**Kick-off: small kneehole desk**

Our period-furniture customers keep asking for a writing and dressing desk for bedrooms and small studies. They want a kneehole desk in the Georgian manner that stands against a wall and looks right beside antiques.

**Room.** No more than 850 mm wide and 420 mm deep. The writing surface must be 730 to 780 mm above the floor, to suit an ordinary chair. The knee space must be clear for at least 500 mm up from the floor, 200 mm across and 80 mm back from the front of the body. Two people will carry the desk upstairs, so it may weigh 45 kg at most.

**Storage.** A3 sheets must lie flat under lock and key. Toilet bottles 130 mm tall must stand upright in a drawer. A work box, 150 mm each way, must go out of sight.

**Use.** People lean on desks: allow 500 N anywhere on the top, with no more than 2 mm of sag. Each drawer carries 50 N and must stay in the desk when opened 200 mm. A handle must take a 100 N pull. The desk will live in heated houses, where the moisture content of timber swings by about four points over a year. Everything must open in every season.

**Business.** We plan 100 a year, made in lots. The works cost should stay under £1,200. Money should go where the customer looks.

**Means.** We are a general cabinet works with a veneer press, lathes, spray room, CNC router, upholstery corner, spindle moulder, panel saws and benches. We buy from timber and board merchants, glass and stone cutters, ironmongers, foundries and metalworkers.

Please come back with a layout, materials, a way of building it, and an honest check against each figure above.

## Design

**Knees, paper and a work box in one small body**

The storage sets the plan. An A3 sheet is 420 x 297 mm, so one drawer must be wide and at least 297 deep inside. I give it 309. With a 19 front, a 12 back, 19 of free space behind, a 6 case back and 15 of top overhang, the desk comes to 380 deep.

The wide drawer has to run right across under the top. I would like to carry the two inner walls of the kneehole up to the top, because they would break its span into three. But the middle bay would then be only 272 wide, and A3 doesn't fit in that either way round. So the inner walls stop below the long drawer, and the top spans 708 between the outer sides.

That makes leaning the main load case. As a simple beam of the full 380 depth, in walnut of about 11,000 MPa, a 20 thick top sags 500 x 708³ / (48 x 11,000 x 253,000) = 1.3 mm in the middle. Near the front less of the board shares the load, and I estimate 2.3 there, which fails and closes the 1.5 gap over the long drawer. So the top is 24 thick. That gives 1.3 x (20/24)³ = 0.8 in the middle and 2.3 x (20/24)³ = 1.3 at the front, at the price of a heavier edge, 4 more height and 0.75 kg more mass. Going out to the 850 x 420 limit would lengthen the span to 788 and raise the sag in the middle by a quarter. I stay at 770 wide.

Below the long drawer stand two banks, each 234 wide, with the kneehole between them. Knees need only 80 of depth. An opening right through to the wall would waste the rest, so I close it 125 behind the case front with a door in a frame. Behind the door are 215 of depth and a shelf at 220, and the work box goes under that shelf. The 38 left between the cupboard roof and the long rail becomes a shallow drawer behind a shaped apron.

Each bank has three drawers, in openings 165, 147 and 130 high, with the deepest at the bottom for bottles. With the base, rails and top, the stack comes to 764.

**Wood that moves**

Veneered board would stay still, but the moulded top edge and the scalloped feet would expose its core. I use solid walnut for what shows and let it move. Walnut changes about 1.1% across the grain over four points of moisture, or 4 mm over the depth of the case. The grain therefore runs round the case: up the sides, and along the top, bottom and rails. These parts all grow in depth together.

Anything that runs front to back must not tie them. Runners and the kicker are glued to the front rail only, with 3 mm left at the rear shoulder. The top is screwed through round holes in front and slots behind. The back is 6 mm plywood, held by 30 screws, and it keeps the case square.

The sides are 16 thick. At 25 thick the four of them would add 0.79 m² x 9 mm x 640 kg/m³ = 4.6 kg, which is more than half of what I expect to have in hand on mass.

The cost aim decides what goes out of sight. Drawer sides and the runners under them are oak, because they rub. The bottom is ash, because the lowest drawers slide on it. Rear rails, shelf and cupboard roof are pine, and drawer bottoms are 4 mm plywood. The pulls come to 800 a year, too few to pay for an embossing die of our own. I take a founder's oval plate handle with posts at 57 centres, and buy the lock, hinges, knob and catch as well.

**Drawers without metal slides**

Side-mounted slides take about 13 mm a side. In a 202 bay with 10 mm drawer sides, that leaves 156 inside instead of 180. They would also look wrong, so the drawers run wood on wood.

The fronts are 1.5 narrower than their openings. They are 2 lower than the opening in the small drawers and 1.5 lower in the long one. The deepest front, 163 high, swells 1.8. Bare oak moves more, about 0.37% per point, so the deepest side swells 162 x 4 x 0.37% = 2.4. Sides and backs are therefore 1 mm lower than the fronts, which gives that side 3.

Each beaded drawer shuts against two small oak stops just behind its front. Stops at the back of the case would let the fronts creep out of line as the sides shrink. The apron drawer shuts against the ends of its two bearers, and the lobes of the apron hide them.

None of these stops a drawer on its way out, and one that is pulled right out can hurt someone. So an oak turn button on the rear edge of the front rail above hangs 12 below that rail and catches the drawer's back after 260 of travel. The long drawer has two, behind the wider top rail, and stops at 240. To take a drawer out, one reaches in through it and turns the button level, as the model shows it. The apron drawer keeps only 13 of height under its button, enough for pens.

The long drawer's bottom spans 309 front to back. With 50 N spread over it, and 2,000 MPa for thin plywood in its weak direction, it sags 5 x 50 x 309³ / (384 x 2,000 x 3,699) = 2.6 mm. It lies 9 above the running face, so it stays clear.

The lock throws its bolt 8 mm. The gap above the drawer takes 1.5 of that, and 6.5 enters the top rail.

**Joints for a router, a case filled from behind**

At 100 a year, routed joints pay and hand-cut ones don't. The dovetails have 8 mm tails with a rebate that covers the round ends of the sockets. Trenches for the rails are 6 deep, start 8 behind the front edge and run out at the back. Rail ends are notched in front to hide the start of the trench. Plinth mouldings share one section and cock beads another, so both are run in long lengths and mitred on the saw. The plinth scallops have 3 mm radii in their inside corners for the cutter.

The open trenches set the order of assembly:

1. Screw two turn buttons to the top front rail. Dovetail the bottom, outer sides and top rails into a shell, and let it set square.
2. Screw on the top from below while the shell is empty.
3. Slide in the long front rail from behind, then the cupboard, already glued up between the inner sides.
4. Add the short front rails, the other seven turn buttons, runners, rear rails and stops.
5. Fix the two base frames and the mouldings.
6. Hang the door standing open, fit the catch and screw on the back.
7. Glue up the drawers, fit their brass and slide them in past the turn buttons, which are set level. Then turn the buttons down.

**Against the brief**

- **Size:** met. It is 770 wide over the top and the plinth mouldings, 380 deep and 764 high, against 850, 420 and 730 to 780. The hanging pulls stay under the overhang.
- **Knee space:** met. There is 571 under the apron's end lobes, 242 between the plinth mouldings and 99 back to the door knob, where 500, 200 and 80 are asked. A tall sitter on a high chair will still touch the apron.
- **Mass:** I estimate 38 kg against 45. To be weighed.
- **A3 under lock:** met, with 686 x 309 inside.
- **Bottles:** met. The lowest drawers have 149 from the bottom to the top of the sides, and 140 under the turn button, for bottles of 130.
- **Work box:** met. For its 150 there is 187 between the door sill and the catch, 215 of depth, and 200 - 23 = 177 of width past the open door.
- **500 N with 2 mm of sag:** met by the working above, with 0.8 in the middle and an estimated 1.3 at the front edge. That stays just inside the 1.5 gap over the long drawer. A drawer swollen by damp may still bind: its front grows 0.9, which leaves only 0.6 for the 1.3 of sag when someone leans there. The rail above can swell 0.2 as well, so to open even then it needs a gap of more than 0.9 + 1.3 + 0.2 = 2.4.
- **50 N in a drawer:** met by the working above for the widest bottom. The small bottoms also rest in their sides, only 180 apart, and sag 1.1 by the same working. The apron drawer's sides are 250 apart, and its bottom sags 3.0.
- **Open 200 mm:** met with a straight pull, since 140 of the drawer is still inside and the runners or kicker above hold its tail down. Missed if the long drawer is drawn by one handle. It wedges once less than 2 x 0.4 x 253 = 202 is left inside, which is after 138 of travel. It needs both hands. Wax where it rubs isn't in the model yet, and must bring the 0.4 below 140 / (2 x 253) = 0.277, to be tested with one hand; failing that, its pulls must move inward, out of line with those below. The model still has them in line.
- **100 N on a handle:** to be tested. Each bail pin sees 50 x 5.7 / 2.65 = 108 MPa in bending, and it is a bought casting. The founder must first state its yield strength; if that is lower, the pins must be thicker. The knob is no worry, with 100 / 8.78 = 11 MPa in its M4 stud.
- **All seasons:** the gaps cover the drawers' swelling, with only 0.2 to spare on the deepest front, and the rail above it can take all of that, as it swells 16 x 1.1% = 0.2 too. So the gap over that front must grow before release. The door and its stiles swell 267 x 1.1% = 2.9, inside the 3.5 at the door's free edge. To be tested through a winter and a summer.
- **£1,200:** not costed. Materials, fittings and hours for one lot have to be priced before we commit to it.

One weak spot can hurt someone, and I don't accept it. With all drawers empty and two-thirds open, I estimate that about 200 N on a drawer front tips the desk. So every desk comes with a strap, a 4 x 40 screw and a wall fixing in the box, and the back and the top rear rail are drilled for the screw. Homes with children should strap it to the wall, for until then nothing but its own weight holds the desk. The strap is to be tested with the drawers open and full. Other weak spots I accept. The routed sockets leave a small hidden void behind each tail. The plinth mitres are plain and rely on the blocks glued behind them.

design.py (build123d, millimetres) builds the pieces and their assembly, and ends with product, the parts list, where each made piece names the folder of its shop programs. Its other words: bodies: what moves as one, the first standing still; joins: how the copies of a body hold; joints: a tree, each at 0 in the pose drawn; holds_by: the pair that keeps a setting, or hand, or load; stops: copies that meet at the end of a range; order: each copy with the way it comes from, and how far; show: about six seconds of the product at work; carries: the load of its use; yearly: how many are made in a year; spec: the ratings, loads, sizes and flows of such a product; turn: leaves its place by turning. Part 1 of 2:

FILE: design.py
"""Kneehole desk in walnut: seven beaded drawers with oval brass pulls, an apron drawer and a cupboard."""
from math import cos, radians

from build123d import *


# Boards lie flat, with the grain along X.
# Solid boards over 200 wide are edge-glued from strips and planed; each is drawn as one piece
CUT = Mode.SUBTRACT
FIT = 0.2  # glue room in a joint
CUTTER_R = 4  # corners of trenches and notches

# Top
TOP_W, TOP_D, TOP_T, OVERHANG = 770, 380, 24, 15
TOP_COVE, TOP_COVE_DROP, TOP_STEP, TOP_NOSE, TOP_UNDER = 6, 1, 2, 5, 3

# Case: y = 0 is its front, and its levels count from the face that the lowest drawers run on
T, BACK_T = 16, 6
FLOOR = 150
KNEE_W, KNEE_D = 272, 125
LOW_H, MIDDLE_H, UPPER_H, LONG_H, APRON_H = 165, 147, 130, 84, 38  # drawer openings
CASE_W, CASE_D = TOP_W - 2 * OVERHANG, TOP_D - OVERHANG
INSIDE_W, INSIDE_D = CASE_W - 2 * T, CASE_D - BACK_T
BANK_W = (CASE_W - KNEE_W) / 2
BANK_X, BAY_W = (KNEE_W + BANK_W) / 2, BANK_W - 2 * T
SHORT_RAILS = [LOW_H, LOW_H + T + MIDDLE_H]  # undersides
LONG_RAIL = SHORT_RAILS[1] + T + UPPER_H
TOP_RAIL = LONG_RAIL + T + LONG_H
APRON = LONG_RAIL - APRON_H
BASE_H = FLOOR - T

# Case joints and drawer frames
TRENCH, TRENCH_STOP, TONGUE, BACK_LAP = 6, 8, 8, 10
END_ROOM = 0.5  # left at a sawn end
HOUSED = TRENCH - END_ROOM
NOTCH = TRENCH_STOP + 2 * CUTTER_R
RAIL_W, TOP_RAIL_W, RUNNER_W, WIDE_RUNNER_W = 60, 80, 26, 56
TENON_T, TENON_L, MORTISE_L, MORTISE_R, SHOULDER_GAP = 6, 18, 19, 3, 3
SHORT_RAIL_L, LONG_RAIL_L = BAY_W + 2 * HOUSED, INSIDE_W + 2 * HOUSED
RUNNER_L, KICKER_L = (INSIDE_D - 2 * rail - SHOULDER_GAP for rail in (RAIL_W, TOP_RAIL_W))
INNER_X = (KNEE_W + T) / 2  # middle of an inner side
HOUSING_X = KNEE_W / 2 + T - TONGUE / 2
SHORT_MORTISES = [(s * (SHORT_RAIL_L - RUNNER_W) / 2, RUNNER_W) for s in (-1, 1)]  # place, width
LONG_MORTISES = [(s * x, w) for x, w in (((LONG_RAIL_L - RUNNER_W) / 2, RUNNER_W), (INNER_X, WIDE_RUNNER_W)) for s in (-1, 1)]
TOP_MORTISES = [(0, WIDE_RUNNER_W)]
RELIEF_D = 10  # clears the corners of the bottom's knee cut-out
BEARER = 10
STOP_W, STOP_L, STOP_T, STOP_SUNK, STOP_INSET = 30, 18, 6, 2, 45  # close behind the drawer fronts, so that these stay flush as the sides shrink
BUTTON_W, BUTTON_T, BUTTON_DROP = 14, 8, 12  # turned down, the buttons hang so far below the front rails and catch the drawers' backs; they are drawn level, to let the drawers by
BUTTON_X = [-BANK_X, BANK_X, 0]  # on the long rail; the top rail has the first two

# Half-blind dovetails of case and drawers
TAIL_L, TAIL_W, TAIL_PITCH, TAIL_ANGLE = 8, 13, 25, 8
TAIL_REBATE, TAIL_ROOT, SOCKET_R = 5, 2, 4

# Screws
PILOT, CLEARANCE, SLOT_PLAY = 0.7, 0.5, 6
TOP_SCREW, BASE_SCREW, BACK_SCREW = (4, 30), (4, 30), (2.5, 20)
HINGE_SCREW, LOCK_SCREW, CATCH_SCREW = (3, 16), (3, 12), (2.9, 13)
BUTTON_SCREW, STRAP_SCREW = (4, 30), (4, 40)  # the wall strap and its screw come in the box
TOP_SCREW_X, TOP_SCREW_Y = [-310, -90, 90, 310], 67
BACK_ROWS, ROW_SCREWS = [-T / 2, LONG_RAIL + T / 2, TOP_RAIL + T / 2], [-270, -90, 90, 270]  # into the bottom and the long rear rails
OUTER_SCREWS, INNER_SCREWS = (range(25, high, 120) for high in (TOP_RAIL, LONG_RAIL))  # levels, into the four sides

# Base
PLINTH_T, PLINTH_OUT = 20, 14
PLINTH_FRONT_L, PLINTH_SIDE_L = BANK_W + 2 * PLINTH_OUT, CASE_D + PLINTH_OUT
FOOT_W, FOOT_H, SCALLOP_H, SCALLOP_R = 62, 84, 104, 3
BRACKET = [(9, 85), (17, 89), (20, 99), (27, SCALLOP_H)]  # from the foot's inner edge
CUSP = [(40, SCALLOP_H), (34, 102), (28, 98), (19, 93), (11, 96), (0, 129)]  # from the board's middle
MOULD_W, MOULD_LAND, MOULD_R, MOULD_STEP = 15, 2, 4, 1.5
MOULD_H = T - 1.5  # the lowest drawers pass clear over it
FIXING_W, FIXING_T, BLOCK_W, BLOCK_L = 60, 18, 20, 75
FIXING_X = BANK_W / 2 + PLINTH_OUT - PLINTH_T - FIXING_W / 2
FIXING_Y = [PLINTH_T - PLINTH_OUT + FIXING_W / 2, CASE_D - PLINTH_T - FIXING_W / 2]
BASE_SCREWS = [(s * BANK_X + k * FIXING_X, y) for y in FIXING_Y for s in (-1, 1) for k in (-1, 1)]

# Drawers
GAP, DEEP_GAP = 1.5, 2  # across a drawer in all, and over a shallow front; over a deep front
SIDE_DROP = 1  # sides and backs are lower than the fronts, as bare oak swells more
FRONT_T, BEAD_W, BEAD_SUNK = 19, 3, 6
SIDE_T, REAR_T, DRAWER_D = 10, 12, 340
PLY_T, GROOVE_UP, GROOVE_DEEP, PLY_IN = 4, 9, 4, 3.5
BOX_D = DRAWER_D - FRONT_T - REAR_T
LOW, MIDDLE, UPPER = ((BAY_W - GAP, high - DEEP_GAP) for high in (LOW_H, MIDDLE_H, UPPER_H))
LONG, SHALLOW = (INSIDE_W - GAP, LONG_H - GAP), (KNEE_W - GAP, APRON_H - GAP)
APRON_GAP, LOBE_R, DROP_R, DROP = 1, 15, 18, 14

# Cupboard
STILE_W, SILL_H, FRAME_T = 36, 20, 19
DOOR_T = FRAME_T  # it shuts against the shelf's edge
DOOR_GAP, FREE_GAP = 2, 3.5  # the gap at the free edge takes all the swelling of door and stiles
DOORWAY_W, FRAME_H = KNEE_W - 2 * STILE_W, APRON - 2 * END_ROOM
DOOR_W, DOOR_H, DOOR_X = DOORWAY_W - DOOR_GAP - FREE_GAP, FRAME_H - 2 * SILL_H - 2 * DOOR_GAP, (FREE_GAP - DOOR_GAP) / 2
DOOR_EASE, DOOR_EASE_DEEP = 1, 10  # off the back of the free edge, so that it swings past the stile
SHELF, SHELF_Y = 220, KNEE_D + FRAME_T
SHELF_L, SHELF_D = KNEE_W + 2 * HOUSED, INSIDE_D - SHELF_Y
SHELF_LAND, SHELF_EASE = 60, 1.5  # the edge stops the door by the catch only, and stands clear of its hinge side
HINGE_AT = [-130, 130]  # from the door's middle
KNOB_AT = (110, -77)  # on the door
KNOB_D, KNOB_NECK, KNOB_FOOT, KNOB_H = 20, 10, 14, 16
CATCH_X = -70

# Oval plate handles from the brassfounder, at the standard 57 (2 1/4 in) centres
PLATE_W, PLATE_H, PLATE_T = 80, 62, 0.5
RIM, RIM_H = (39.5, 35.5), 1.3  # radii along the long axis, and height
BOSS, BOSS_H, RING, RING_H = (24.5, 20.5), 1.8, 18, 0.5
PEARLS, PEARL_RING, PEARL_D, PEARL_H = 56, 33.8, 2, 0.4
PLUME_ROOT, PLUME_LEAN, PLUME_L, PLUME_D, PLUME_H = -7, 52, 13, 9, 1.5
POST_PITCH, POST_D, POST_NECK, POST_COLLAR, PIVOT_H = 57, 7.5, 5.5, 0.8, 4.6
STUD_D, STUD_PITCH, STUD_L, STUD_THREAD, STUD_CHAMFER = 4, 0.7, 18, 9, 0.5  # M4
STUD_HOLE, NUT_WELL, NUT_SEAT = 4.5, 14, 10.5
BAIL_D, PIVOT_D, PIVOT_HOLE, PIVOT_DEEP, PIVOT_IN = 4, 3, 3.3, 4.8, 4
BAIL_DROP, BAIL_SIDE, BAIL_ANGLE, BAIL_BELLY = 4, 18, 50, 49  # straight below the pivots; radius and angle of the side arcs; radius of the middle one
BAIL_X = BAIL_SIDE + (BAIL_BELLY - BAIL_SIDE) * cos(radians(BAIL_ANGLE))
BAIL_TIP = (POST_PITCH + POST_D) / 2 - PIVOT_IN
BAIL_BENDS = [(BAIL_SIDE, BAIL_ANGLE), (BAIL_BELLY, 180 - 2 * BAIL_ANGLE), (BAIL_SIDE, BAIL_ANGLE)]

# Keyhole, and a half-mortise drawer lock 60 x 40 with 15 to the pin
KEYHOLE_D, KEYHOLE_W, KEYHOLE_L, LINER_WALL, LINER_T = 7.5, 5, 12.5, 2, 2
LOCK_W, LOCK_H, LOCK_PLATE, LOCK_BACKSET = 60, 40, 1.5, 15
CAP_W, CAP_H, CAP_T, BOLT_W, BOLT_T, BOLT_L, BOLT_Z, THROW, BOLT_PLAY = 30, 32, 8, 16, 3, 28, -4, 8, 1.5
LOCK_HOLES = [(x, y) for x in (-24.5, 24.5) for y in (4, -18)]
KEY_Y = LONG[1] - LOCK_BACKSET

# Loose-pin butt hinge 40 x 30 with ball tips
HINGE_L, HINGE_W, HINGE_T, HINGE_K, HINGE_PIN, HINGE_N, HINGE_TIP = 40, 30, 1.2, 5, 2.5, 3, 6
HINGE_HX, HINGE_HY = 9.5, [-13, 13]
HINGE_SUNK, HINGE_ROOM, HINGE_OUT = (HINGE_K - DOOR_GAP) / 2, 0.5, HINGE_TIP / 2 + FIT

# Magnetic catch 32 x 13
CATCH_L, CATCH_W, CATCH_H, CATCH_BLOCK, CATCH_EAR, CATCH_HX, CATCH_PROUD = 32, 13, 13, 15, 3, 24, 0.8
STRIKE_L, STRIKE_W, STRIKE_T, STRIKE_HX = 30, 12, 1.2, 21
CATCH_Y = KNEE_D + DOOR_T + STRIKE_T
CATCH_MIDDLE = (CATCH_W + CATCH_PROUD) / 2
CATCH_HOLES = [(CATCH_X + s * CATCH_HX / 2, CATCH_Y + CATCH_MIDDLE - SHELF_Y) for s in (-1, 1)]
STRIKE_HOLES = [(SHELF - CATCH_H / 2 - FRAME_H / 2, CATCH_X - DOOR_X + s * STRIKE_HX / 2) for s in (-1, 1)]
WASHER_T = 0.8


# Features that many pieces share

def span(middle, width):
    return middle - width / 2, middle + width / 2


def block(x, y, z, mode=Mode.ADD):
    """A box between two limits on each axis."""
    with Locations((sum(x) / 2, sum(y) / 2, sum(z) / 2)):
        Box(x[1] - x[0], y[1] - y[0], z[1] - z[0], mode=mode)


def recess(x, y, depth, face, radius=CUTTER_R):
    """A routed trench, rebate or pocket, down from the face."""
    with BuildSketch(Plane.XY.offset(face - depth)) as floor:
        with Locations((sum(x) / 2, sum(y) / 2)):
            RectangleRounded(x[1] - x[0], y[1] - y[0], radius)
    extrude(floor.sketch, depth, mode=CUT)


def pilots(places, screw, through):
    """Pilot holes for a screw that first passes through something so thick."""
    with Locations(*places):
        Hole(screw[0] * PILOT / 2, pilot_depth(screw, through))


def pilot_depth(screw, through):
    return screw[1] - through + 0.5


def screw_holes(places, screw, face, play=0, turn=0):
    """Countersunk holes, or slots where wood moves."""
    d = screw[0]
    with Locations(*[(x, y, face) for x, y in places]):
        with Locations(Rot(0, 0, turn)), GridLocations(play, 0, 2 if play else 1, 1):
            CounterSinkHole((d + CLEARANCE) / 2, d, counter_sink_angle=90)
    if play:
        r = (d + CLEARANCE) / 2
        with BuildSketch(Plane.YZ) as section:
            Polygon((-r, 0), (r, 0), (r, face - d + r), (d, face), (-d, face), (-r, face - d + r), align=None)
        with Locations(*[Location((x, y, 0), turn) for x, y in places]):
            add(extrude(section.sketch, play / 2, both=True, mode=Mode.PRIVATE), mode=CUT)


def tail_places(width, start=0):
    count = round(width / TAIL_PITCH)
    return [start + (k + 0.5) * width / count for k in range(count)]


def dovetailed(inside, width, thick):
    """A board with tails at both ends; its shoulders cover the round ends of the sockets."""
    with BuildPart() as board:
        with BuildSketch() as outline:
            Rectangle(inside, width, align=(Align.CENTER, Align.MIN))
            with Locations(*[Location((s * (inside + TAIL_L) / 2, y), 90 * s) for s in (-1, 1) for y in tail_places(width)]):
                Trapezoid(TAIL_W, TAIL_L, 90 - TAIL_ANGLE)
            fillet([v for v in outline.vertices() if abs(v.X) < inside / 2 + 1 and 1 < v.Y < width - 1], TAIL_ROOT)
        extrude(amount=thick)
        for s in (-1, 1):
            block(span(s * (inside + TAIL_L) / 2, TAIL_L), (0, width), (thick - TAIL_REBATE, thick), CUT)
    return board.part


def socket_reach(mate):
    return mate - TAIL_REBATE + SOCKET_R


def sockets(places, mate, face):
    """Dovetail sockets in a board's ends, their mouths eased for the roots of the tails."""
    with BuildPart() as socket:
        with BuildSketch(Plane.XY.offset(-TAIL_L)):
            RectangleRounded(2 * socket_reach(mate), TAIL_W + FIT, SOCKET_R)
        extrude(amount=TAIL_L, taper=TAIL_ANGLE)
        mouth = offset(socket.faces().sort_by(Axis.Z)[-1], TAIL_ROOT, mode=Mode.PRIVATE)
        extrude(mouth, -TAIL_ROOT, taper=45)
    with Locations(*[(x, y, face) for x, y in places]):
        add(socket.part, mode=CUT)


def mitred(section, length, start, end):
    """A moulding along X. An end grows with Y (1), shrinks (-1) or is square (0)."""
    wide = section.bounding_box().max.X
    with BuildPart() as strip:
        extrude(Plane.YZ * section, length / 2 + wide, both=True)
        with BuildSketch():
            Polygon((-length / 2, 0), (length / 2, 0), (length / 2 + end * wide, wide), (-length / 2 - start * wide, wide), align=None)
        extrude(amount=T, both=True, mode=Mode.INTERSECT)
    return strip.part


# Top

TOP_PILOTS = [(x, y) for y in (TOP_SCREW_Y, INSIDE_D - TOP_SCREW_Y) for x in TOP_SCREW_X]


def make_top():
    cove = (TOP_NOSE + TOP_COVE, TOP_T - TOP_COVE_DROP)
    ledge = (TOP_NOSE, cove[1] - TOP_COVE)
    step = ledge[1] - TOP_STEP
    with BuildSketch() as waste:  # what the moulding takes off an edge
        with BuildLine():
            Polyline((TOP_UNDER, 0), (-1, 0), (-1, TOP_T), (cove[0], TOP_T), cove)
            RadiusArc(cove, ledge, TOP_COVE)
            Line(ledge, (TOP_NOSE, step))
            RadiusArc((TOP_NOSE, step), (0, step - TOP_NOSE), -TOP_NOSE)
            Line((0, step - TOP_NOSE), (0, TOP_UNDER))
            RadiusArc((0, TOP_UNDER), (TOP_UNDER, 0), -TOP_UNDER)
        make_face()
    with BuildPart() as top:
        block(span(0, TOP_W), (-OVERHANG, CASE_D), (0, TOP_T))
        for at, inward in (((0, -OVERHANG, 0), (0, 1, 0)), ((-TOP_W / 2, 0, 0), (1, 0, 0)), ((TOP_W / 2, 0, 0), (-1, 0, 0))):
            across = Plane(at, inward, Vector(inward).cross(Vector(0, 0, 1)))
            extrude(across * waste.sketch, TOP_W, both=True, mode=CUT)
        pilots([Location((x, y, 0), (180, 0, 0)) for x, y in TOP_PILOTS], TOP_SCREW, T)
    return top.part


# Case. A cut is (limits in x, limits in y, depth).

def trench(level, start, high=T):
    return (level, level + high + FIT), (start, CASE_D + 2 * CUTTER_R), TRENCH


def stop_places(size, middle=0):
    return [middle + s * (size[0] / 2 - STOP_INSET) for s in (-1, 1)]


def stop_seats(size, middle=0):
    return [(span(x, STOP_W + 2 * CUTTER_R), (FRONT_T - FIT, FRONT_T + STOP_L), STOP_SUNK) for x in stop_places(size, middle)]


OUTER_CUTS = [*(trench(z, TRENCH_STOP) for z in (*SHORT_RAILS, LONG_RAIL)),
              ((-T - 8, TOP_RAIL + T + 8), (INSIDE_D, CASE_D + 8), BACK_LAP + END_ROOM)]
OUTER_SOCKETS = [[(-T, y) for y in tail_places(INSIDE_D)],
                 *([(TOP_RAIL + T, y) for y in tail_places(TOP_RAIL_W, start)] for start in (0, INSIDE_D - TOP_RAIL_W))]
BAY_CUTS = [trench(z, TRENCH_STOP) for z in SHORT_RAILS]
KNEE_CUTS = [((-TRENCH - 6, 0), (-6, INSIDE_D + 6), T - TONGUE), ((LONG_RAIL, LONG_RAIL + TRENCH + 6), (-6, INSIDE_D + 6), T - TONGUE),
             ((-12, LONG_RAIL + 12), span(SHELF_Y - TONGUE / 2, TONGUE + FIT), TRENCH),
             *(trench(z, SHELF_Y - TONGUE) for z in (SHELF, APRON - T)), trench(APRON - BEARER, FRONT_T - CUTTER_R, BEARER)]
INNER_NOTCH = ((LONG_RAIL, LONG_RAIL + 16), (-10, NOTCH), T)
BOTTOM_CUTS = [(span(s * HOUSING_X, TONGUE + FIT), (-6, INSIDE_D + 6), TRENCH) for s in (-1, 1)]
BOTTOM_SEATS = stop_seats(LOW, -BANK_X) + stop_seats(LOW, BANK_X)
KNEE_CORNERS = [(s * KNEE_W / 2, KNEE_D) for s in (-1, 1)]
HOUSINGS = [(span(s * HOUSING_X, TONGUE + FIT), (TRENCH_STOP, RAIL_W + 6), TRENCH) for s in (-1, 1)]
THROUGH_HOUSINGS = [(x, (-6, y[1]), depth) for x, y, depth in HOUSINGS]
RUNNER_HOUSING = (span(0, RUNNER_L + 60), span(HOUSING_X - INNER_X, TONGUE + FIT), TRENCH)
BOLT_MORTISE = (span(0, BOLT_W + 2 * CUTTER_R), span(FRONT_T + BOLT_Z, BOLT_T + BOLT_PLAY), THROW)
ROW_PILOTS, INNER_PILOTS = ([(x, T / 2) for x in places] for places in (ROW_SCREWS, INNER_SCREWS))
OUTER_PILOTS = [(level, T - BACK_LAP / 2) for level in OUTER_SCREWS]


def back_pilots(places, y, outward):
    """Pilot holes for the back's screws, in the edge at this y."""
    pilots([Location((x, y, z), (-90 * outward, 0, 0)) for x, z in places], BACK_SCREW, BACK_T)


def make_right_side():
    with BuildPart() as side:
        block((-T, TOP_RAIL + T), (0, CASE_D), (0, T))
        for cut in OUTER_CUTS:
            recess(*cut, T)
        sockets(sum(OUTER_SOCKETS, []), T, T)
        back_pilots(OUTER_PILOTS, INSIDE_D, 1)
    return side.part


def make_left_side():
    return mirror(make_right_side(), Plane.XZ)


def make_right_inner_side():
    with BuildPart() as side:
        block((-HOUSED, LONG_RAIL + HOUSED), (0, INSIDE_D), (0, T))
        for cut in (*KNEE_CUTS, INNER_NOTCH):
            recess(*cut, T)
        for cut in BAY_CUTS:
            recess(*cut, TRENCH)
        back_pilots(INNER_PILOTS, INSIDE_D, 1)
    return side.part


def make_left_inner_side():
    return mirror(make_right_inner_side(), Plane.XZ)


def make_bottom():
    with BuildPart() as bottom:
        add(dovetailed(INSIDE_W, INSIDE_D, T))
        block(span(0, KNEE_W), (0, KNEE_D), (0, T), CUT)
        with Locations(*KNEE_CORNERS):
            Hole(RELIEF_D / 2)
        for cut in BOTTOM_CUTS + BOTTOM_SEATS:
            recess(*cut, T)
        pilots([Location((x, y, 0), (180, 0, 0)) for x, y in BASE_SCREWS], BASE_SCREW, FIXING_T)
        back_pilots(ROW_PILOTS, INSIDE_D, 1)
    return bottom.part


def mortise_cuts(places, thick=T):
    return [(span(x, width + 2 * MORTISE_R), span(thick / 2, TENON_T + FIT), MORTISE_L) for x, width in places]


def edge_cuts(cuts, edge, radius):
    """Mortises or recesses in the edge at this y; their limits are in x and z."""
    for x, z, depth in cuts:
        with BuildSketch(Plane.XZ.offset(-edge)) as mouth, Locations((sum(x) / 2, sum(z) / 2)):
            RectangleRounded(x[1] - x[0], z[1] - z[0], radius)
        extrude(mouth.sketch, depth, both=True, mode=CUT)


def mortises(places, edge, thick=T):
    edge_cuts(mortise_cuts(places, thick), edge, MORTISE_R)


def rail_notches(length):
    return [(span(s * length / 2, 2 * HOUSED), (-10, NOTCH), T) for s in (-1, 1)]


def rail(length, places, cuts):
    with BuildPart() as bar:
        block(span(0, length), (0, RAIL_W), (0, T))
        mortises(places, RAIL_W)
        for cut in cuts:
            recess(*cut, T)
    return bar.part


def button_pilots(places, edge):
    """Pilot holes for turn buttons, in a front rail's rear edge."""
    pilots([Location((x, edge, T / 2), (-90, 0, 0)) for x in places], BUTTON_SCREW, BUTTON_T)


def make_short_front_rail():
    with BuildPart() as bar:
        add(rail(SHORT_RAIL_L, SHORT_MORTISES, rail_notches(SHORT_RAIL_L) + stop_seats(UPPER)))
        button_pilots([0], RAIL_W)
    return bar.part


def make_short_rear_rail():
    return rail(SHORT_RAIL_L, SHORT_MORTISES, [])

def make_long_front_rail():
    with BuildPart() as bar:
        add(rail(LONG_RAIL_L, LONG_MORTISES, rail_notches(LONG_RAIL_L) + HOUSINGS))
        for cut in stop_seats(LONG):
            recess(*cut, STOP_SUNK)
        button_pilots(BUTTON_X, RAIL_W)
    return bar.part


def make_long_rear_rail():
    with BuildPart() as bar:
        add(rail(LONG_RAIL_L, LONG_MORTISES, THROUGH_HOUSINGS))
        back_pilots(ROW_PILOTS, 0, -1)
    return bar.part


def make_top_front_rail():
    with BuildPart() as bar:
        add(dovetailed(INSIDE_W, TOP_RAIL_W, T))
        mortises(TOP_MORTISES, TOP_RAIL_W)
        screw_holes([(x, TOP_SCREW_Y) for x in TOP_SCREW_X], TOP_SCREW, T)
        recess(*BOLT_MORTISE, T, CUTTER_R / 2)
        button_pilots(BUTTON_X[:2], TOP_RAIL_W)
    return bar.part


def make_top_rear_rail():
    with BuildPart() as bar:
        add(dovetailed(INSIDE_W, TOP_RAIL_W, T))
        mortises(TOP_MORTISES, TOP_RAIL_W)
        screw_holes([(x, TOP_SCREW_Y) for x in TOP_SCREW_X], TOP_SCREW, T, SLOT_PLAY, 90)
        pilots([Location((0, 0, T / 2), (90, 0, 0))], STRAP_SCREW, BACK_T)
        back_pilots(ROW_PILOTS, 0, -1)
    return bar.part


def tenoned(length, width, thick=T, cuts=()):
    with BuildPart() as bar:
        block(span(0, length), span(0, width), (0, thick))
        block(span(0, length + 2 * TENON_L), span(0, width), span(thick / 2, TENON_T))
        for cut in cuts:
            recess(*cut, thick)
    return bar.part


# Runners and kicker are glued into the front rail only; the rear shoulder leaves room for the sides to shrink.

def make_runner():
    return tenoned(RUNNER_L, RUNNER_W)

def make_middle_runner():
    return tenoned(RUNNER_L, WIDE_RUNNER_W, cuts=[RUNNER_HOUSING])


def make_kicker():
    return tenoned(KICKER_L, WIDE_RUNNER_W)


def plain(length, width, thick):
    with BuildPart() as board:
        block(span(0, length), (0, width), (0, thick))
    return board.part


def make_bearer():
    return plain(KNEE_D - FRONT_T, BEARER + HOUSED, BEARER)


def make_drawer_stop():
    return plain(STOP_W, STOP_L, STOP_T)


def make_turn_button():
    """Its screw is on Z, and its long end points along X."""
    with BuildPart() as button:
        with BuildSketch(), Locations(((T / 2 + BUTTON_DROP - BUTTON_W / 2) / 2, 0)):
            SlotOverall(BUTTON_W / 2 + T / 2 + BUTTON_DROP, BUTTON_W)
        extrude(amount=BUTTON_T)
        screw_holes([(0, 0)], BUTTON_SCREW, BUTTON_T)
    return button.part


BACK_HOLES = [(x, z) for z in BACK_ROWS for x in ROW_SCREWS]
BACK_HOLES += [(s * x, z) for x, levels in (((INSIDE_W + BACK_LAP) / 2, OUTER_SCREWS), (INNER_X, INNER_SCREWS)) for s in (-1, 1) for z in levels]


def make_back():
    with BuildPart() as back:
        block(span(0, INSIDE_W + 2 * BACK_LAP), (END_ROOM - T, TOP_RAIL + T - END_ROOM), (0, BACK_T))
        screw_holes(BACK_HOLES, BACK_SCREW, BACK_T)
        with Locations((0, TOP_RAIL + T / 2)):  # for the wall strap
            Hole((STRAP_SCREW[0] + CLEARANCE) / 2)
    return back.part


# Cupboard. Stiles and door have their fronts on z = 0.

STILE_REBATE = (span(0, FRAME_H + 12), (STILE_W, STILE_W + TRENCH + 6), FRAME_T - TONGUE)
DOOR_RELIEF = (span(0, DOOR_H + 12), (-DOOR_W / 2 - 8, DOOR_EASE - DOOR_W / 2), DOOR_EASE_DEEP)
SHELF_RELIEF = ((SHELF_LAND - DOORWAY_W / 2, DOORWAY_W / 2 + CUTTER_R), (-8, SHELF_EASE), T)
STILE_MORTISES = [(s * (FRAME_H - SILL_H) / 2, SILL_H) for s in (-1, 1)]
HINGE_RECESSES = [(span(x, HINGE_L + 2 * HINGE_ROOM), (-4, HINGE_W / 2 - HINGE_OUT + HINGE_ROOM), HINGE_SUNK) for x in HINGE_AT]
HINGE_PILOTS = [(x + step, HINGE_HX - HINGE_OUT) for x in HINGE_AT for step in HINGE_HY]


def hinge_seats(edge, outward):
    """Recesses and pilot holes for both butts, in the edge at this y."""
    edge_cuts(HINGE_RECESSES, edge, 1.5)
    pilots([Location((x, edge, z), (-90 * outward, 0, 0)) for x, z in HINGE_PILOTS], HINGE_SCREW, 0)


def make_catch_stile():
    with BuildPart() as stile:
        block(span(0, FRAME_H), (0, STILE_W + HOUSED), (0, FRAME_T))
        recess(*STILE_REBATE, FRAME_T - TONGUE)
        mortises(STILE_MORTISES, 0, FRAME_T)
    return stile.part


def make_hinge_stile():
    with BuildPart() as stile:
        add(make_catch_stile())
        hinge_seats(0, -1)
    return stile.part


def make_door_rail():
    return tenoned(DOORWAY_W, SILL_H, FRAME_T)


def stud_holes(places, face):
    """Holes for M4 studs, their nuts sunk below the inner face."""
    with Locations(*[(x, y, face) for x, y in places]):
        CounterBoreHole(STUD_HOLE / 2, NUT_WELL / 2, face - NUT_SEAT)


def make_door():
    with BuildPart() as door:
        block(span(0, DOOR_H), span(0, DOOR_W), (0, DOOR_T))
        recess(*DOOR_RELIEF, DOOR_T)
        hinge_seats(DOOR_W / 2, 1)
        stud_holes([KNOB_AT], DOOR_T)
        pilots([(x, y, DOOR_T) for x, y in STRIKE_HOLES], LOCK_SCREW, STRIKE_T)
    return door.part


def make_cupboard_roof():
    return plain(SHELF_L, SHELF_D, T)


def make_shelf():
    with BuildPart() as shelf:
        add(make_cupboard_roof())
        recess(*SHELF_RELIEF, T)
        pilots([Location((x, y, 0), (180, 0, 0)) for x, y in CATCH_HOLES], CATCH_SCREW, CATCH_EAR)
    return shelf.part


# Base

def scallop(length):
    """The opening between the two bracket feet of a plinth board."""
    foot = length / 2 - FOOT_W
    bracket = [(foot - x, z) for x, z in BRACKET]
    with BuildSketch() as opening:
        with BuildLine():
            Polyline((0, -10), (foot, -10), (foot, FOOT_H))
            ThreePointArc((foot, FOOT_H), *bracket[:2])
            ThreePointArc(*bracket[1:])
            Line(bracket[-1], CUSP[0])
            ThreePointArc(*CUSP[:3])
            ThreePointArc(*CUSP[2:5])
            Line(*CUSP[4:])
            mirror(about=Plane.YZ)
        make_face()
        corners = [v for v in opening.vertices() if v.Y > SCALLOP_H + 1 or abs(v.Y - FOOT_H) < 0.1]
        fillet(corners, SCALLOP_R)  # rounded for the cutter
    return opening.sketch


def plinth(length, opening=None):
    with BuildPart() as board:
        with BuildSketch(Plane.XZ):
            Trapezoid(length, PLINTH_T, 45, align=(Align.CENTER, Align.MIN))
        extrude(amount=-BASE_H)
        if opening:
            extrude(opening, PLINTH_T, both=True, mode=CUT)
    return board.part


def make_front_plinth():
    return plinth(PLINTH_FRONT_L, scallop(PLINTH_FRONT_L))


def make_side_plinth():  # its scallop follows the front's
    return plinth(PLINTH_SIDE_L, scallop(PLINTH_SIDE_L))


def make_knee_plinth():
    return plinth(PLINTH_SIDE_L)


def make_fixing_block():
    with BuildPart() as fixing:
        block(span(0, FIXING_W), span(0, FIXING_W), (0, FIXING_T))
        screw_holes([(0, 0)], BASE_SCREW, FIXING_T, SLOT_PLAY)
    return fixing.part


def make_glue_block():
    return plain(BLOCK_L, BLOCK_W, BLOCK_W)


def moulding_section():
    """Plinth moulding: an ogee, a step and a round nose."""
    r, ogee = MOULD_R, (MOULD_LAND + 2 * MOULD_R, MOULD_H - 2 * MOULD_R)
    step = ogee[1] - MOULD_STEP
    with BuildSketch() as section:
        with BuildLine():
            Polyline((MOULD_W, step - r), (MOULD_W, 0), (0, 0), (0, MOULD_H), (MOULD_LAND, MOULD_H))
            RadiusArc((MOULD_LAND, MOULD_H), (MOULD_LAND + r, MOULD_H - r), r)
            RadiusArc((MOULD_LAND + r, MOULD_H - r), ogee, -r)
            Polyline(ogee, (ogee[0], step), (MOULD_W - r, step))
            RadiusArc((MOULD_W - r, step), (MOULD_W, step - r), r)
        make_face()
    return section.sketch


def moulding(length, start, end):
    return mitred(moulding_section(), length, start, end)


def make_front_moulding():
    return moulding(BANK_W, 1, 1)


def make_left_moulding():
    return moulding(CASE_D, 1, 0)


def make_right_moulding():
    return moulding(CASE_D, 0, 1)


def make_left_knee_moulding():
    return moulding(KNEE_D, -1, 1)


def make_right_knee_moulding():
    return moulding(KNEE_D, 1, -1)


def make_recess_moulding():
    return moulding(KNEE_W, -1, -1)


# Drawers. A size is (width, height); outer faces lie on z = 0.

def box_h(size):
    return size[1] - SIDE_DROP


def groove(length):
    return span(0, length), (GROOVE_UP, GROOVE_UP + PLY_T + FIT), GROOVE_DEEP


def end_groove(size):
    return groove(size[0] - 2 * (SIDE_T - PLY_IN) + PLY_T + 1)


def end_sockets(size):
    return [[(s * size[0] / 2, y) for y in tail_places(box_h(size))] for s in (-1, 1)]


def drawer_end(size, high, thick):
    with BuildPart() as end:
        block(span(0, size[0]), (0, high), (0, thick))
        sockets(sum(end_sockets(size), []), SIDE_T, thick)
        recess(*end_groove(size), thick, PLY_T / 2)
    return end.part


def stop_notches(size):
    """A back passes over the stops; the apron drawer has none, and shuts on its bearers."""
    return [(span(x, STOP_W + 10), (-10, STOP_T - STOP_SUNK + 1), REAR_T) for x in stop_places(size) if size != SHALLOW]


def drawer_back(size):
    with BuildPart() as back:
        add(drawer_end(size, box_h(size), REAR_T))
        for cut in stop_notches(size):
            recess(*cut, REAR_T)
    return back.part


def post_holes(size):
    pulls = (-BANK_X, BANK_X) if size == LONG else (0,)
    return [(x + s * POST_PITCH / 2, size[1] / 2) for x in pulls for s in (-1, 1)]


def drawer_front(size):
    with BuildPart() as front:
        add(drawer_end(size, size[1], FRONT_T))
        with BuildSketch(), Locations((0, size[1] / 2)):  # rebate for the cock beads
            Rectangle(*size)
            Rectangle(size[0] - 2 * BEAD_W, size[1] - 2 * BEAD_W, mode=CUT)
        extrude(amount=BEAD_SUNK, mode=CUT)
        stud_holes(post_holes(size), FRONT_T)
    return front.part


SIDE_GROOVE = groove(BOX_D + 3 * TAIL_L)


def drawer_side(size):
    with BuildPart() as side:
        add(dovetailed(BOX_D, box_h(size), SIDE_T))
        recess(*SIDE_GROOVE, SIDE_T, PLY_T / 2)
    return side.part


def drawer_bottom(size):
    return plain(size[0] - 2 * (SIDE_T - PLY_IN), BOX_D + 2 * PLY_IN, PLY_T)


def keyhole(grow=0):
    with BuildSketch() as hole:
        Circle(KEYHOLE_D / 2 + grow)
        with Locations((0, -KEYHOLE_L / 2)):
            RectangleRounded(KEYHOLE_W + 2 * grow, KEYHOLE_L + 2 * grow, 2 + grow)
        fillet(hole.vertices().group_by(Axis.Y)[-1], LINER_WALL + 1 - grow)
    return hole.sketch


LOCK_CUTS = [(span(0, w + 1), (LONG[1] - h - 0.5, LONG[1] + 6), depth)
             for w, h, depth in ((LOCK_W, LOCK_H, LOCK_PLATE), (CAP_W, CAP_H, LOCK_PLATE + CAP_T + 0.2))]
LOCK_PILOTS = [(x, KEY_Y + y) for x, y in LOCK_HOLES]


def make_long_front():
    with BuildPart() as front:
        add(drawer_front(LONG))
        for cut in LOCK_CUTS:
            recess(*cut, FRONT_T)
        pilots([(x, y, FRONT_T) for x, y in LOCK_PILOTS], LOCK_SCREW, 0)
        extrude(Pos(0, KEY_Y) * keyhole(), FRONT_T, mode=CUT)
        extrude(Pos(0, KEY_Y) * keyhole(LINER_WALL + FIT), LINER_T, mode=CUT)
    return front.part


def apron_outline():
    with BuildSketch() as outline:
        with Locations((-SHALLOW[0] / 2, 0), (SHALLOW[0] / 2, 0)):
            Circle(LOBE_R)
        with Locations((0, DROP_R - DROP)):
            Circle(DROP_R)
        Rectangle(SHALLOW[0], 2 * APRON_H, mode=Mode.INTERSECT)
        Rectangle(SHALLOW[0], APRON_H - APRON_GAP, align=(Align.CENTER, Align.MIN))
        corners = [v for v in outline.vertices() if abs(v.Y) < 0.1 and abs(v.X) < SHALLOW[0] / 2 - 1]
        fillet(corners, SCALLOP_R)  # rounded for the cutter
    return outline.sketch


def make_apron_front():
    with BuildPart() as front:
        extrude(apron_outline(), FRONT_T)
        sockets(sum(end_sockets(SHALLOW), []), SIDE_T, FRONT_T)
        recess(*end_groove(SHALLOW), FRONT_T, PLY_T / 2)
    return front.part


def bead_section():
    with BuildSketch() as section:
        with Locations((BEAD_W / 2, 0)):
            Circle(BEAD_W / 2)
            Rectangle(BEAD_W, BEAD_SUNK, align=(Align.CENTER, Align.MAX))
    return section.sketch


def bead(length):
    return mitred(bead_section(), length, -1, -1)


# Fronts of the three graduated drawers
def make_low_front(): return drawer_front(LOW)
def make_middle_front(): return drawer_front(MIDDLE)
def make_upper_front(): return drawer_front(UPPER)


# Drawer sides, backs and bottoms
def make_low_drawer_side(): return drawer_side(LOW)
def make_middle_drawer_side(): return drawer_side(MIDDLE)
def make_upper_drawer_side(): return drawer_side(UPPER)
def make_long_drawer_side(): return drawer_side(LONG)
def make_apron_drawer_side(): return drawer_side(SHALLOW)
def make_low_drawer_back(): return drawer_back(LOW)
def make_middle_drawer_back(): return drawer_back(MIDDLE)
def make_upper_drawer_back(): return drawer_back(UPPER)
def make_long_drawer_back(): return drawer_back(LONG)
def make_apron_drawer_back(): return drawer_back(SHALLOW)
def make_small_drawer_bottom(): return drawer_bottom(LOW)
def make_long_drawer_bottom(): return drawer_bottom(LONG)
def make_apron_drawer_bottom(): return drawer_bottom(SHALLOW)


# Cock beads, mitred round each front
def make_short_bead(): return bead(LOW[0])
def make_long_bead(): return bead(LONG[0])
def make_low_end_bead(): return bead(LOW[1])
def make_middle_end_bead(): return bead(MIDDLE[1])
def make_upper_end_bead(): return bead(UPPER[1])
def make_long_end_bead(): return bead(LONG[1])


# Bought brass fittings. Z points out of the drawer front.

def dome(across, high, base):
    """A sphere that stands so high above the base and is so wide there."""
    radius = (across ** 2 / 4 + high ** 2) / (2 * high)
    with Locations((0, 0, base + high - radius)):
        Sphere(radius, rotation=(0, 90, 0))


def plate_relief():
    """The embossing of a pull plate, on a block: rim, ring of pearls, and an oval boss with three plumes."""
    oval = PLATE_H / PLATE_W
    with BuildPart() as round_relief:
        with BuildSketch(Plane.XZ):
            with BuildLine():
                ThreePointArc((RIM[0], 0), (sum(RIM) / 2, RIM_H), (RIM[1], 0))
                Polyline((RIM[1], 0), (RIM[1] - 1, -1), (BOSS[0] + 1, -1), (BOSS[0], 0))
                RadiusArc((BOSS[0], 0), (BOSS[1], BOSS_H), -8)
                ThreePointArc((BOSS[1], BOSS_H), ((BOSS[1] + RING) / 2, BOSS_H + RING_H), (RING, BOSS_H))
                Polyline((RING, BOSS_H), (0, BOSS_H), (0, -2), (RIM[0], -2), (RIM[0], 0))
            make_face()
        revolve(axis=Axis.Z)
    with BuildPart() as relief:
        block(span(0, PLATE_W + 30), span(0, PLATE_H + 30), (-20, 0))
        add(scale(round_relief.part, (1, oval, 1), about=(0, 0, 0), mode=Mode.PRIVATE))
        ring = Edge.make_ellipse(PEARL_RING, PEARL_RING * oval)
        pearls = [ring @ ((k + 0.5) / PEARLS) for k in range(PEARLS)]
        with Locations(*[p for p in pearls if abs(p.Y) > POST_D / 2 + 1.5]):
            dome(PEARL_D, PEARL_H, 0)
        with Locations((0, PLUME_ROOT)), PolarLocations(0, 3, 90 - PLUME_LEAN, 3 * PLUME_LEAN):
            for along, size in ((1, 1), (0.62, 0.65), (0.33, 0.45)):
                with Locations((along * PLUME_L, 0)):
                    dome(size * PLUME_D, size * PLUME_H, BOSS_H)
        with Locations((0, PLUME_ROOT - 1.5)), GridLocations(3.5, 0, 3, 1):  # the band that ties them
            dome(PLUME_D / 2, PLUME_H / 2, BOSS_H)
    return relief.part


def make_pull_plate():  # pressed from sheet; its hollow back is drawn solid
    relief = plate_relief()
    with BuildPart() as plate:
        with BuildSketch():
            Ellipse(PLATE_W / 2, PLATE_H / 2)
            with GridLocations(POST_PITCH, 0, 2, 1):
                Circle(STUD_HOLE / 2, mode=CUT)
        extrude(amount=5)
        add(Pos(0, 0, PLATE_T) * relief, mode=Mode.INTERSECT)
    return plate.part


def stud(ball, neck, foot, centre):
    """A ball on a neck and collar, over a threaded shank."""
    waist = centre - (ball ** 2 - neck ** 2) ** 0.5 / 2
    outline = [(foot / 2, 0), (foot / 2, POST_COLLAR), (neck / 2, POST_COLLAR + (foot - neck) / 2), (neck / 2, waist)]
    r, tip = STUD_D / 2, (0, centre + ball / 2)
    with BuildPart() as turned:
        with BuildSketch(Plane.XZ):
            with BuildLine():
                Polyline(tip, (0, -STUD_L), (r - STUD_CHAMFER, -STUD_L), (r, STUD_CHAMFER - STUD_L), (r, 0), *outline)
                ThreePointArc(outline[-1], (ball / 2, centre), tip)
            make_face()
        revolve(axis=Axis.Z)
    return turned.part

def make_post():
    with BuildPart() as post:
        add(stud(POST_D, POST_NECK, POST_D, PIVOT_H))
        with Locations(Location((POST_D / 2, 0, PIVOT_H), (0, 90, 0))):
            Hole(PIVOT_HOLE / 2, PIVOT_DEEP)
    return post.part


def make_knob():
    return stud(KNOB_D, KNOB_NECK, KNOB_FOOT, KNOB_H)


def make_bail():
    """A bow with a slim pivot pin turned inward at each end."""
    end = 0.75 * BAIL_D
    with BuildPart() as bail:
        with BuildLine():
            last = Line((-BAIL_X, end), (-BAIL_X, -BAIL_DROP))
            for radius, angle in BAIL_BENDS:
                last = JernArc(last @ 1, last % 1, radius, angle)
            Line(last @ 1, (BAIL_X, end))
        with BuildSketch(Plane.XZ.offset(-end)), Locations((-BAIL_X, 0)):
            Circle(BAIL_D / 2)
        sweep()
        fillet(bail.edges().group_by(Axis.Y)[-1], BAIL_D / 3)
        with GridLocations(BAIL_X + BAIL_TIP, 0, 2, 1):
            Cylinder(PIVOT_D / 2, BAIL_X - BAIL_TIP, rotation=(0, 90, 0))
    return bail.part


def make_keyhole_liner():
    with BuildPart() as liner:
        with BuildSketch():
            add(keyhole(LINER_WALL))
            add(keyhole(), mode=CUT)
        extrude(amount=LINER_T)
    return liner.part


# Other bought parts

def make_lock_case():
    """The key pin is on Z; the plate's back lies on z = 0, flush with the inside of the drawer front."""
    face = -LOCK_PLATE - CAP_T
    with BuildPart() as lock:
        block(span(0, LOCK_W), (LOCK_BACKSET - LOCK_H, LOCK_BACKSET), (-LOCK_PLATE, 0))
        block(span(0, CAP_W), (LOCK_BACKSET - CAP_H, LOCK_BACKSET), (face, -LOCK_PLATE))
        fillet([e for e in lock.edges().filter_by(Axis.Z) if e.center().Y < 0], CUTTER_R)
        block(span(0, BOLT_W + FIT), (LOCK_BACKSET - BOLT_L, LOCK_BACKSET), span(BOLT_Z, BOLT_T + FIT), CUT)
        extrude(Pos(0, 0, face) * keyhole(), 3, mode=CUT)
        with Locations((0, 0, face)):
            Cylinder(1.25, 7)
        with Locations(*LOCK_HOLES):
            CounterSinkHole(1.7, LOCK_SCREW[0], counter_sink_angle=90)
    return lock.part


def make_lock_bolt():
    with BuildPart() as bolt:
        block(span(0, BOLT_W), (LOCK_BACKSET - BOLT_L, LOCK_BACKSET), span(BOLT_Z, BOLT_T))
        chamfer(bolt.edges().group_by(Axis.Y)[-1], 0.5)
    return bolt.part


def make_key():
    with BuildPart() as key:
        with BuildSketch():
            Ellipse(8, 11)
            Ellipse(4.5, 7.5, mode=CUT)
            with Locations((45, 5)):
                Rectangle(4, 9)
        extrude(amount=KEYHOLE_W / 2 - 0.25, both=True)
        with Locations(Location((27, 0, 0), (0, 90, 0))):
            Cylinder(KEYHOLE_W / 2 - 0.3, 42)
        with Locations(Location((48, 0, 0), (0, 90, 0))):
            Hole(1.35, 8)
    return key.part


def on_pin(y):
    return Location((0, y, HINGE_K / 2), (90, 0, 0))

def hinge_leaf(side, knuckles):
    """Drawn open flat, with the pin along Y and its head toward +Y."""
    pitch = HINGE_L / HINGE_N
    with BuildPart() as leaf:
        block(sorted((side * (HINGE_K / 2 + 0.2), side * HINGE_W / 2)), span(0, HINGE_L), (0, HINGE_T))
        for k in knuckles:
            y = (k + 0.5) * pitch - HINGE_L / 2
            wide = pitch - 0.3 * (0 < k < HINGE_N - 1)
            block(sorted((0, side * (HINGE_K / 2 + 0.2))), span(y, wide), (0, HINGE_T))
            with Locations(on_pin(y)):
                Cylinder(HINGE_K / 2, wide)
        with Locations(*[(side * HINGE_HX, y, HINGE_T) for y in HINGE_HY]):
            CounterSinkHole(1.6, 2.9, counter_sink_angle=90)
        with Locations(on_pin(0)):
            Cylinder(HINGE_PIN / 2 + 0.05, HINGE_L, mode=CUT)
    return leaf.part


def ball_tip(end, shank):
    """A ball at one end of the knuckles, on a shank that goes into them."""
    with BuildPart() as tip:
        with Locations(on_pin(end * (HINGE_L + HINGE_TIP) / 2)):
            Cylinder(HINGE_TIP / 2, HINGE_TIP)
        fillet(tip.edges().filter_by(GeomType.CIRCLE), 0.4 * HINGE_TIP)
        with Locations(on_pin(end * (HINGE_L - shank + 1) / 2)):
            Cylinder(HINGE_PIN / 2 + 0.05 * (end < 0), shank + 1)
    return tip.part


def make_hinge_fixed_leaf():
    with BuildPart() as leaf:
        add(hinge_leaf(-1, range(0, HINGE_N, 2)))
        add(ball_tip(-1, 3))
    return leaf.part


def make_hinge_moving_leaf():
    return hinge_leaf(1, range(1, HINGE_N, 2))


def make_hinge_pin():
    return ball_tip(1, HINGE_L - 4)


def make_catch():
    with BuildPart() as catch:
        block(span(0, CATCH_L), (CATCH_PROUD, CATCH_W), (0, CATCH_EAR))
        fillet(catch.edges().filter_by(Axis.Z), 3)
        block(span(0, CATCH_BLOCK), (CATCH_PROUD, CATCH_W), (0, CATCH_H))
        for z in (-3.75, 3.75):  # the magnet's poles
            block(span(0, CATCH_BLOCK - 4), (0, CATCH_PROUD), span(CATCH_H / 2 + z, 1.5))
        with BuildSketch(), Locations((-CATCH_HX / 2, CATCH_MIDDLE), (CATCH_HX / 2, CATCH_MIDDLE)):
            SlotOverall(6, 3.5, rotation=90)
        extrude(amount=CATCH_EAR, mode=CUT)
    return catch.part


def make_catch_strike():
    with BuildPart() as strike:
        block(span(0, STRIKE_L), (-STRIKE_T, 0), span(CATCH_H / 2, STRIKE_W))
        fillet(strike.edges().filter_by(Axis.Y), 2)
        with Locations(*[Location((s * STRIKE_HX / 2, 0, CATCH_H / 2), (-90, 0, 0)) for s in (-1, 1)]):
            CounterSinkHole(1.7, 2.7, counter_sink_angle=90)
    return strike.part


def make_screw(d, length, pan=False):
    head = [(d / 2, 0), (0.95 * d, 0), (0.95 * d, 1.4), (0.62 * d, 2.4), (0, 2.4)] if pan else [(d / 2, -d / 2), (d, 0), (0, 0)]
    with BuildPart() as screw:
        with BuildSketch(Plane.XZ):
            Polygon((0, -length), (0.1, -length), (d / 2, (0.8 if pan else 1.2) * d - length), *head, align=None)
        revolve(axis=Axis.Z)
    return screw.part


def make_washer():
    with BuildPart() as washer:
        with BuildSketch():
            Circle(4.5)
            Circle(2.15, mode=CUT)
        extrude(amount=WASHER_T)
    return washer.part


def make_nut():
    with BuildPart() as nut:
        with BuildSketch():
            RegularPolygon(3.5, 6, major_radius=False)
        extrude(amount=3.2)
        Hole(STUD_D / 2)
    return nut.part


# Places

X, Y, Z = Vector(1, 0, 0), Vector(0, 1, 0), Vector(0, 0, 1)
SIDES = (-1, 1)


def at(x, y, level, along=X, face=Z):
    """A board at a level of the case, with its grain along one way and its upper face toward another."""
    return Plane((x, y, FLOOR + level), along, face).location


def lying(x, y, z, along=X, face=Z):
    return Plane((x, y, z), along, face).location


DRAWERS = {  # size, and the middle of the lower front edge
    **{f"{hand} {name} drawer": (size, at(s * BANK_X, 0, level))
       for name, size, level in (("low", LOW, 0), ("middle", MIDDLE, SHORT_RAILS[0] + T), ("upper", UPPER, SHORT_RAILS[1] + T))
       for hand, s in (("left", -1), ("right", 1))},
    "long drawer": (LONG, at(0, 0, LONG_RAIL + T)),
    "apron drawer": (SHALLOW, at(0, 0, APRON))}
FRONT, REAR = lying(0, 0, 0, -X, Y), lying(0, DRAWER_D, 0, X, -Y)
BEADED = [*DRAWERS.values()][:7]
PULLS = [p * lying(x, 0, size[1] / 2, X, -Y) for size, p in BEADED for x in ((-BANK_X, BANK_X) if size == LONG else (0,))]
DOOR = at(DOOR_X, KNEE_D, FRAME_H / 2, Z, Y)
LOCK = DRAWERS["long drawer"][1] * FRONT * Pos(0, KEY_Y, FRONT_T)
HINGE_X, HINGE_Y = (DOORWAY_W - DOOR_GAP) / 2, KNEE_D - HINGE_OUT


def drawers(*sizes):
    return [p for size, p in DRAWERS.values() if size in sizes]


def side_places(size):
    return [p * lying(s * size[0] / 2, FRONT_T + BOX_D / 2, 0, -s * Y, -s * X) for p in drawers(size) for s in SIDES]


def bead_places(sizes, upright):
    return [p * lying(0, 0, size[1] / 2, X, -Y) * Rot(0, 0, turn + 90 * upright) * Pos(0, -size[1 - upright] / 2)
            for size, p in BEADED if size in sizes for turn in (0, 180)]


def copies(piece, places, within=Location()):
    return [place * within * piece for place in places]


if __name__ == "__main__":
    small = (LOW, MIDDLE, UPPER)
    frames = [(s * BANK_X, z) for z in SHORT_RAILS for s in SIDES]
    runner_y, kicker_y = RAIL_W + RUNNER_L / 2, TOP_RAIL_W + KICKER_L / 2
    runners = [at(x + k, runner_y, z, Y) for x, z in frames for k, _ in SHORT_MORTISES] + [at(x, runner_y, LONG_RAIL, Y) for x, _ in LONG_MORTISES[:2]]
    stops = [p * Pos(x, FRONT_T, -STOP_SUNK) for size, p in BEADED for x in stop_places(size)]
    buttons = [at(x, RAIL_W, z + T / 2, X, Y) for x, z in frames + [(x, LONG_RAIL) for x in BUTTON_X]]
    buttons += [at(x, TOP_RAIL_W, TOP_RAIL + T / 2, X, Y) for x in BUTTON_X[:2]]
    plinth_y = (CASE_D - PLINTH_OUT) / 2
    fixings = [lying(x, y, BASE_H, X if y == FIXING_Y[0] else Y, -Z) for x, y in BASE_SCREWS]
    corner = (FIXING_W - BLOCK_W) / 2
    glue_blocks = [lying(s * BANK_X + k * (FIXING_X + corner), y + j * corner, BASE_H - FIXING_T - BLOCK_L / 2, Z, Y) * Pos(0, -BLOCK_W / 2, -BLOCK_W / 2)
                   for y, j in zip(FIXING_Y, SIDES) for s in SIDES for k in SIDES]
    ply = Pos(0, FRONT_T - PLY_IN, GROOVE_UP)
    posts = [p * Rot(0, 0, turn) * Pos(POST_PITCH / 2, 0, PLATE_T) for p in PULLS for turn in (180, 0)]
    knob = DOOR * lying(*KNOB_AT, 0, X, -Z)
    seats = [p * lying(0, 0, -PLATE_T - NUT_SEAT, X, -Z) for p in posts] + [knob * lying(0, 0, -NUT_SEAT, X, -Z)]
    fixed_leaves = [at(HINGE_X + HINGE_K / 2, HINGE_Y, FRAME_H / 2 + z, -Y, -X) for z in HINGE_AT]
    moving_leaves = [p * lying(0, 0, HINGE_K, -X, -Z) for p in fixed_leaves]
    hinge_screws = [p * Pos(s * HINGE_HX, y, HINGE_T + 0.1) for s, leaves in zip(SIDES, (fixed_leaves, moving_leaves)) for p in leaves for y in HINGE_HY]
    catch = at(CATCH_X, CATCH_Y, SHELF, -X, -Z)
    back = at(0, INSIDE_D, 0, -X, Y)
    assembly = Compound(children=[
        at(0, 0, TOP_RAIL + T) * make_top(),  # Top-1
        at(-CASE_W / 2, 0, 0, Z, X) * make_left_side(),  # Left side-1
        at(CASE_W / 2, 0, 0, Z, -X) * make_right_side(),  # Right side-1
        at(-KNEE_W / 2 - T, 0, 0, Z, X) * make_left_inner_side(),  # Left inner side-1
        at(KNEE_W / 2 + T, 0, 0, Z, -X) * make_right_inner_side(),  # Right inner side-1
        at(0, 0, -T) * make_bottom(),  # Bottom-1
        at(0, 0, TOP_RAIL + T, -X, -Z) * make_top_front_rail(),  # Top front rail-1
        at(0, INSIDE_D, TOP_RAIL + T, X, -Z) * make_top_rear_rail(),  # Top rear rail-1
        at(0, kicker_y, TOP_RAIL, Y) * make_kicker(),  # Kicker-1
        at(0, 0, LONG_RAIL + T, -X, -Z) * make_long_front_rail(),  # Long front rail-1
        at(0, INSIDE_D, LONG_RAIL + T, X, -Z) * make_long_rear_rail(),  # Long rear rail-1
        *copies(make_short_front_rail(), [at(x, 0, z) for x, z in frames]),  # Short front rail
        *copies(make_short_rear_rail(), [at(x, INSIDE_D, z, -X) for x, z in frames]),  # Short rear rail
        *copies(make_runner(), runners),  # Runner
        *copies(make_middle_runner(), [at(s * INNER_X, runner_y, LONG_RAIL + T, s * Y, -Z) for s in SIDES]),  # Middle runner
        *copies(make_bearer(), [at(s * (KNEE_W / 2 + HOUSED), (KNEE_D + FRONT_T) / 2, APRON - BEARER, s * Y) for s in SIDES]),  # Bearer
        *copies(make_drawer_stop(), stops),  # Drawer stop
        *copies(make_turn_button(), buttons),  # Turn button
        back * make_back(),  # Back-1
        at(-DOORWAY_W / 2, KNEE_D, FRAME_H / 2, -Z, Y) * make_catch_stile(),  # Catch stile-1
        at(DOORWAY_W / 2, KNEE_D, FRAME_H / 2, Z, Y) * make_hinge_stile(),  # Hinge stile-1
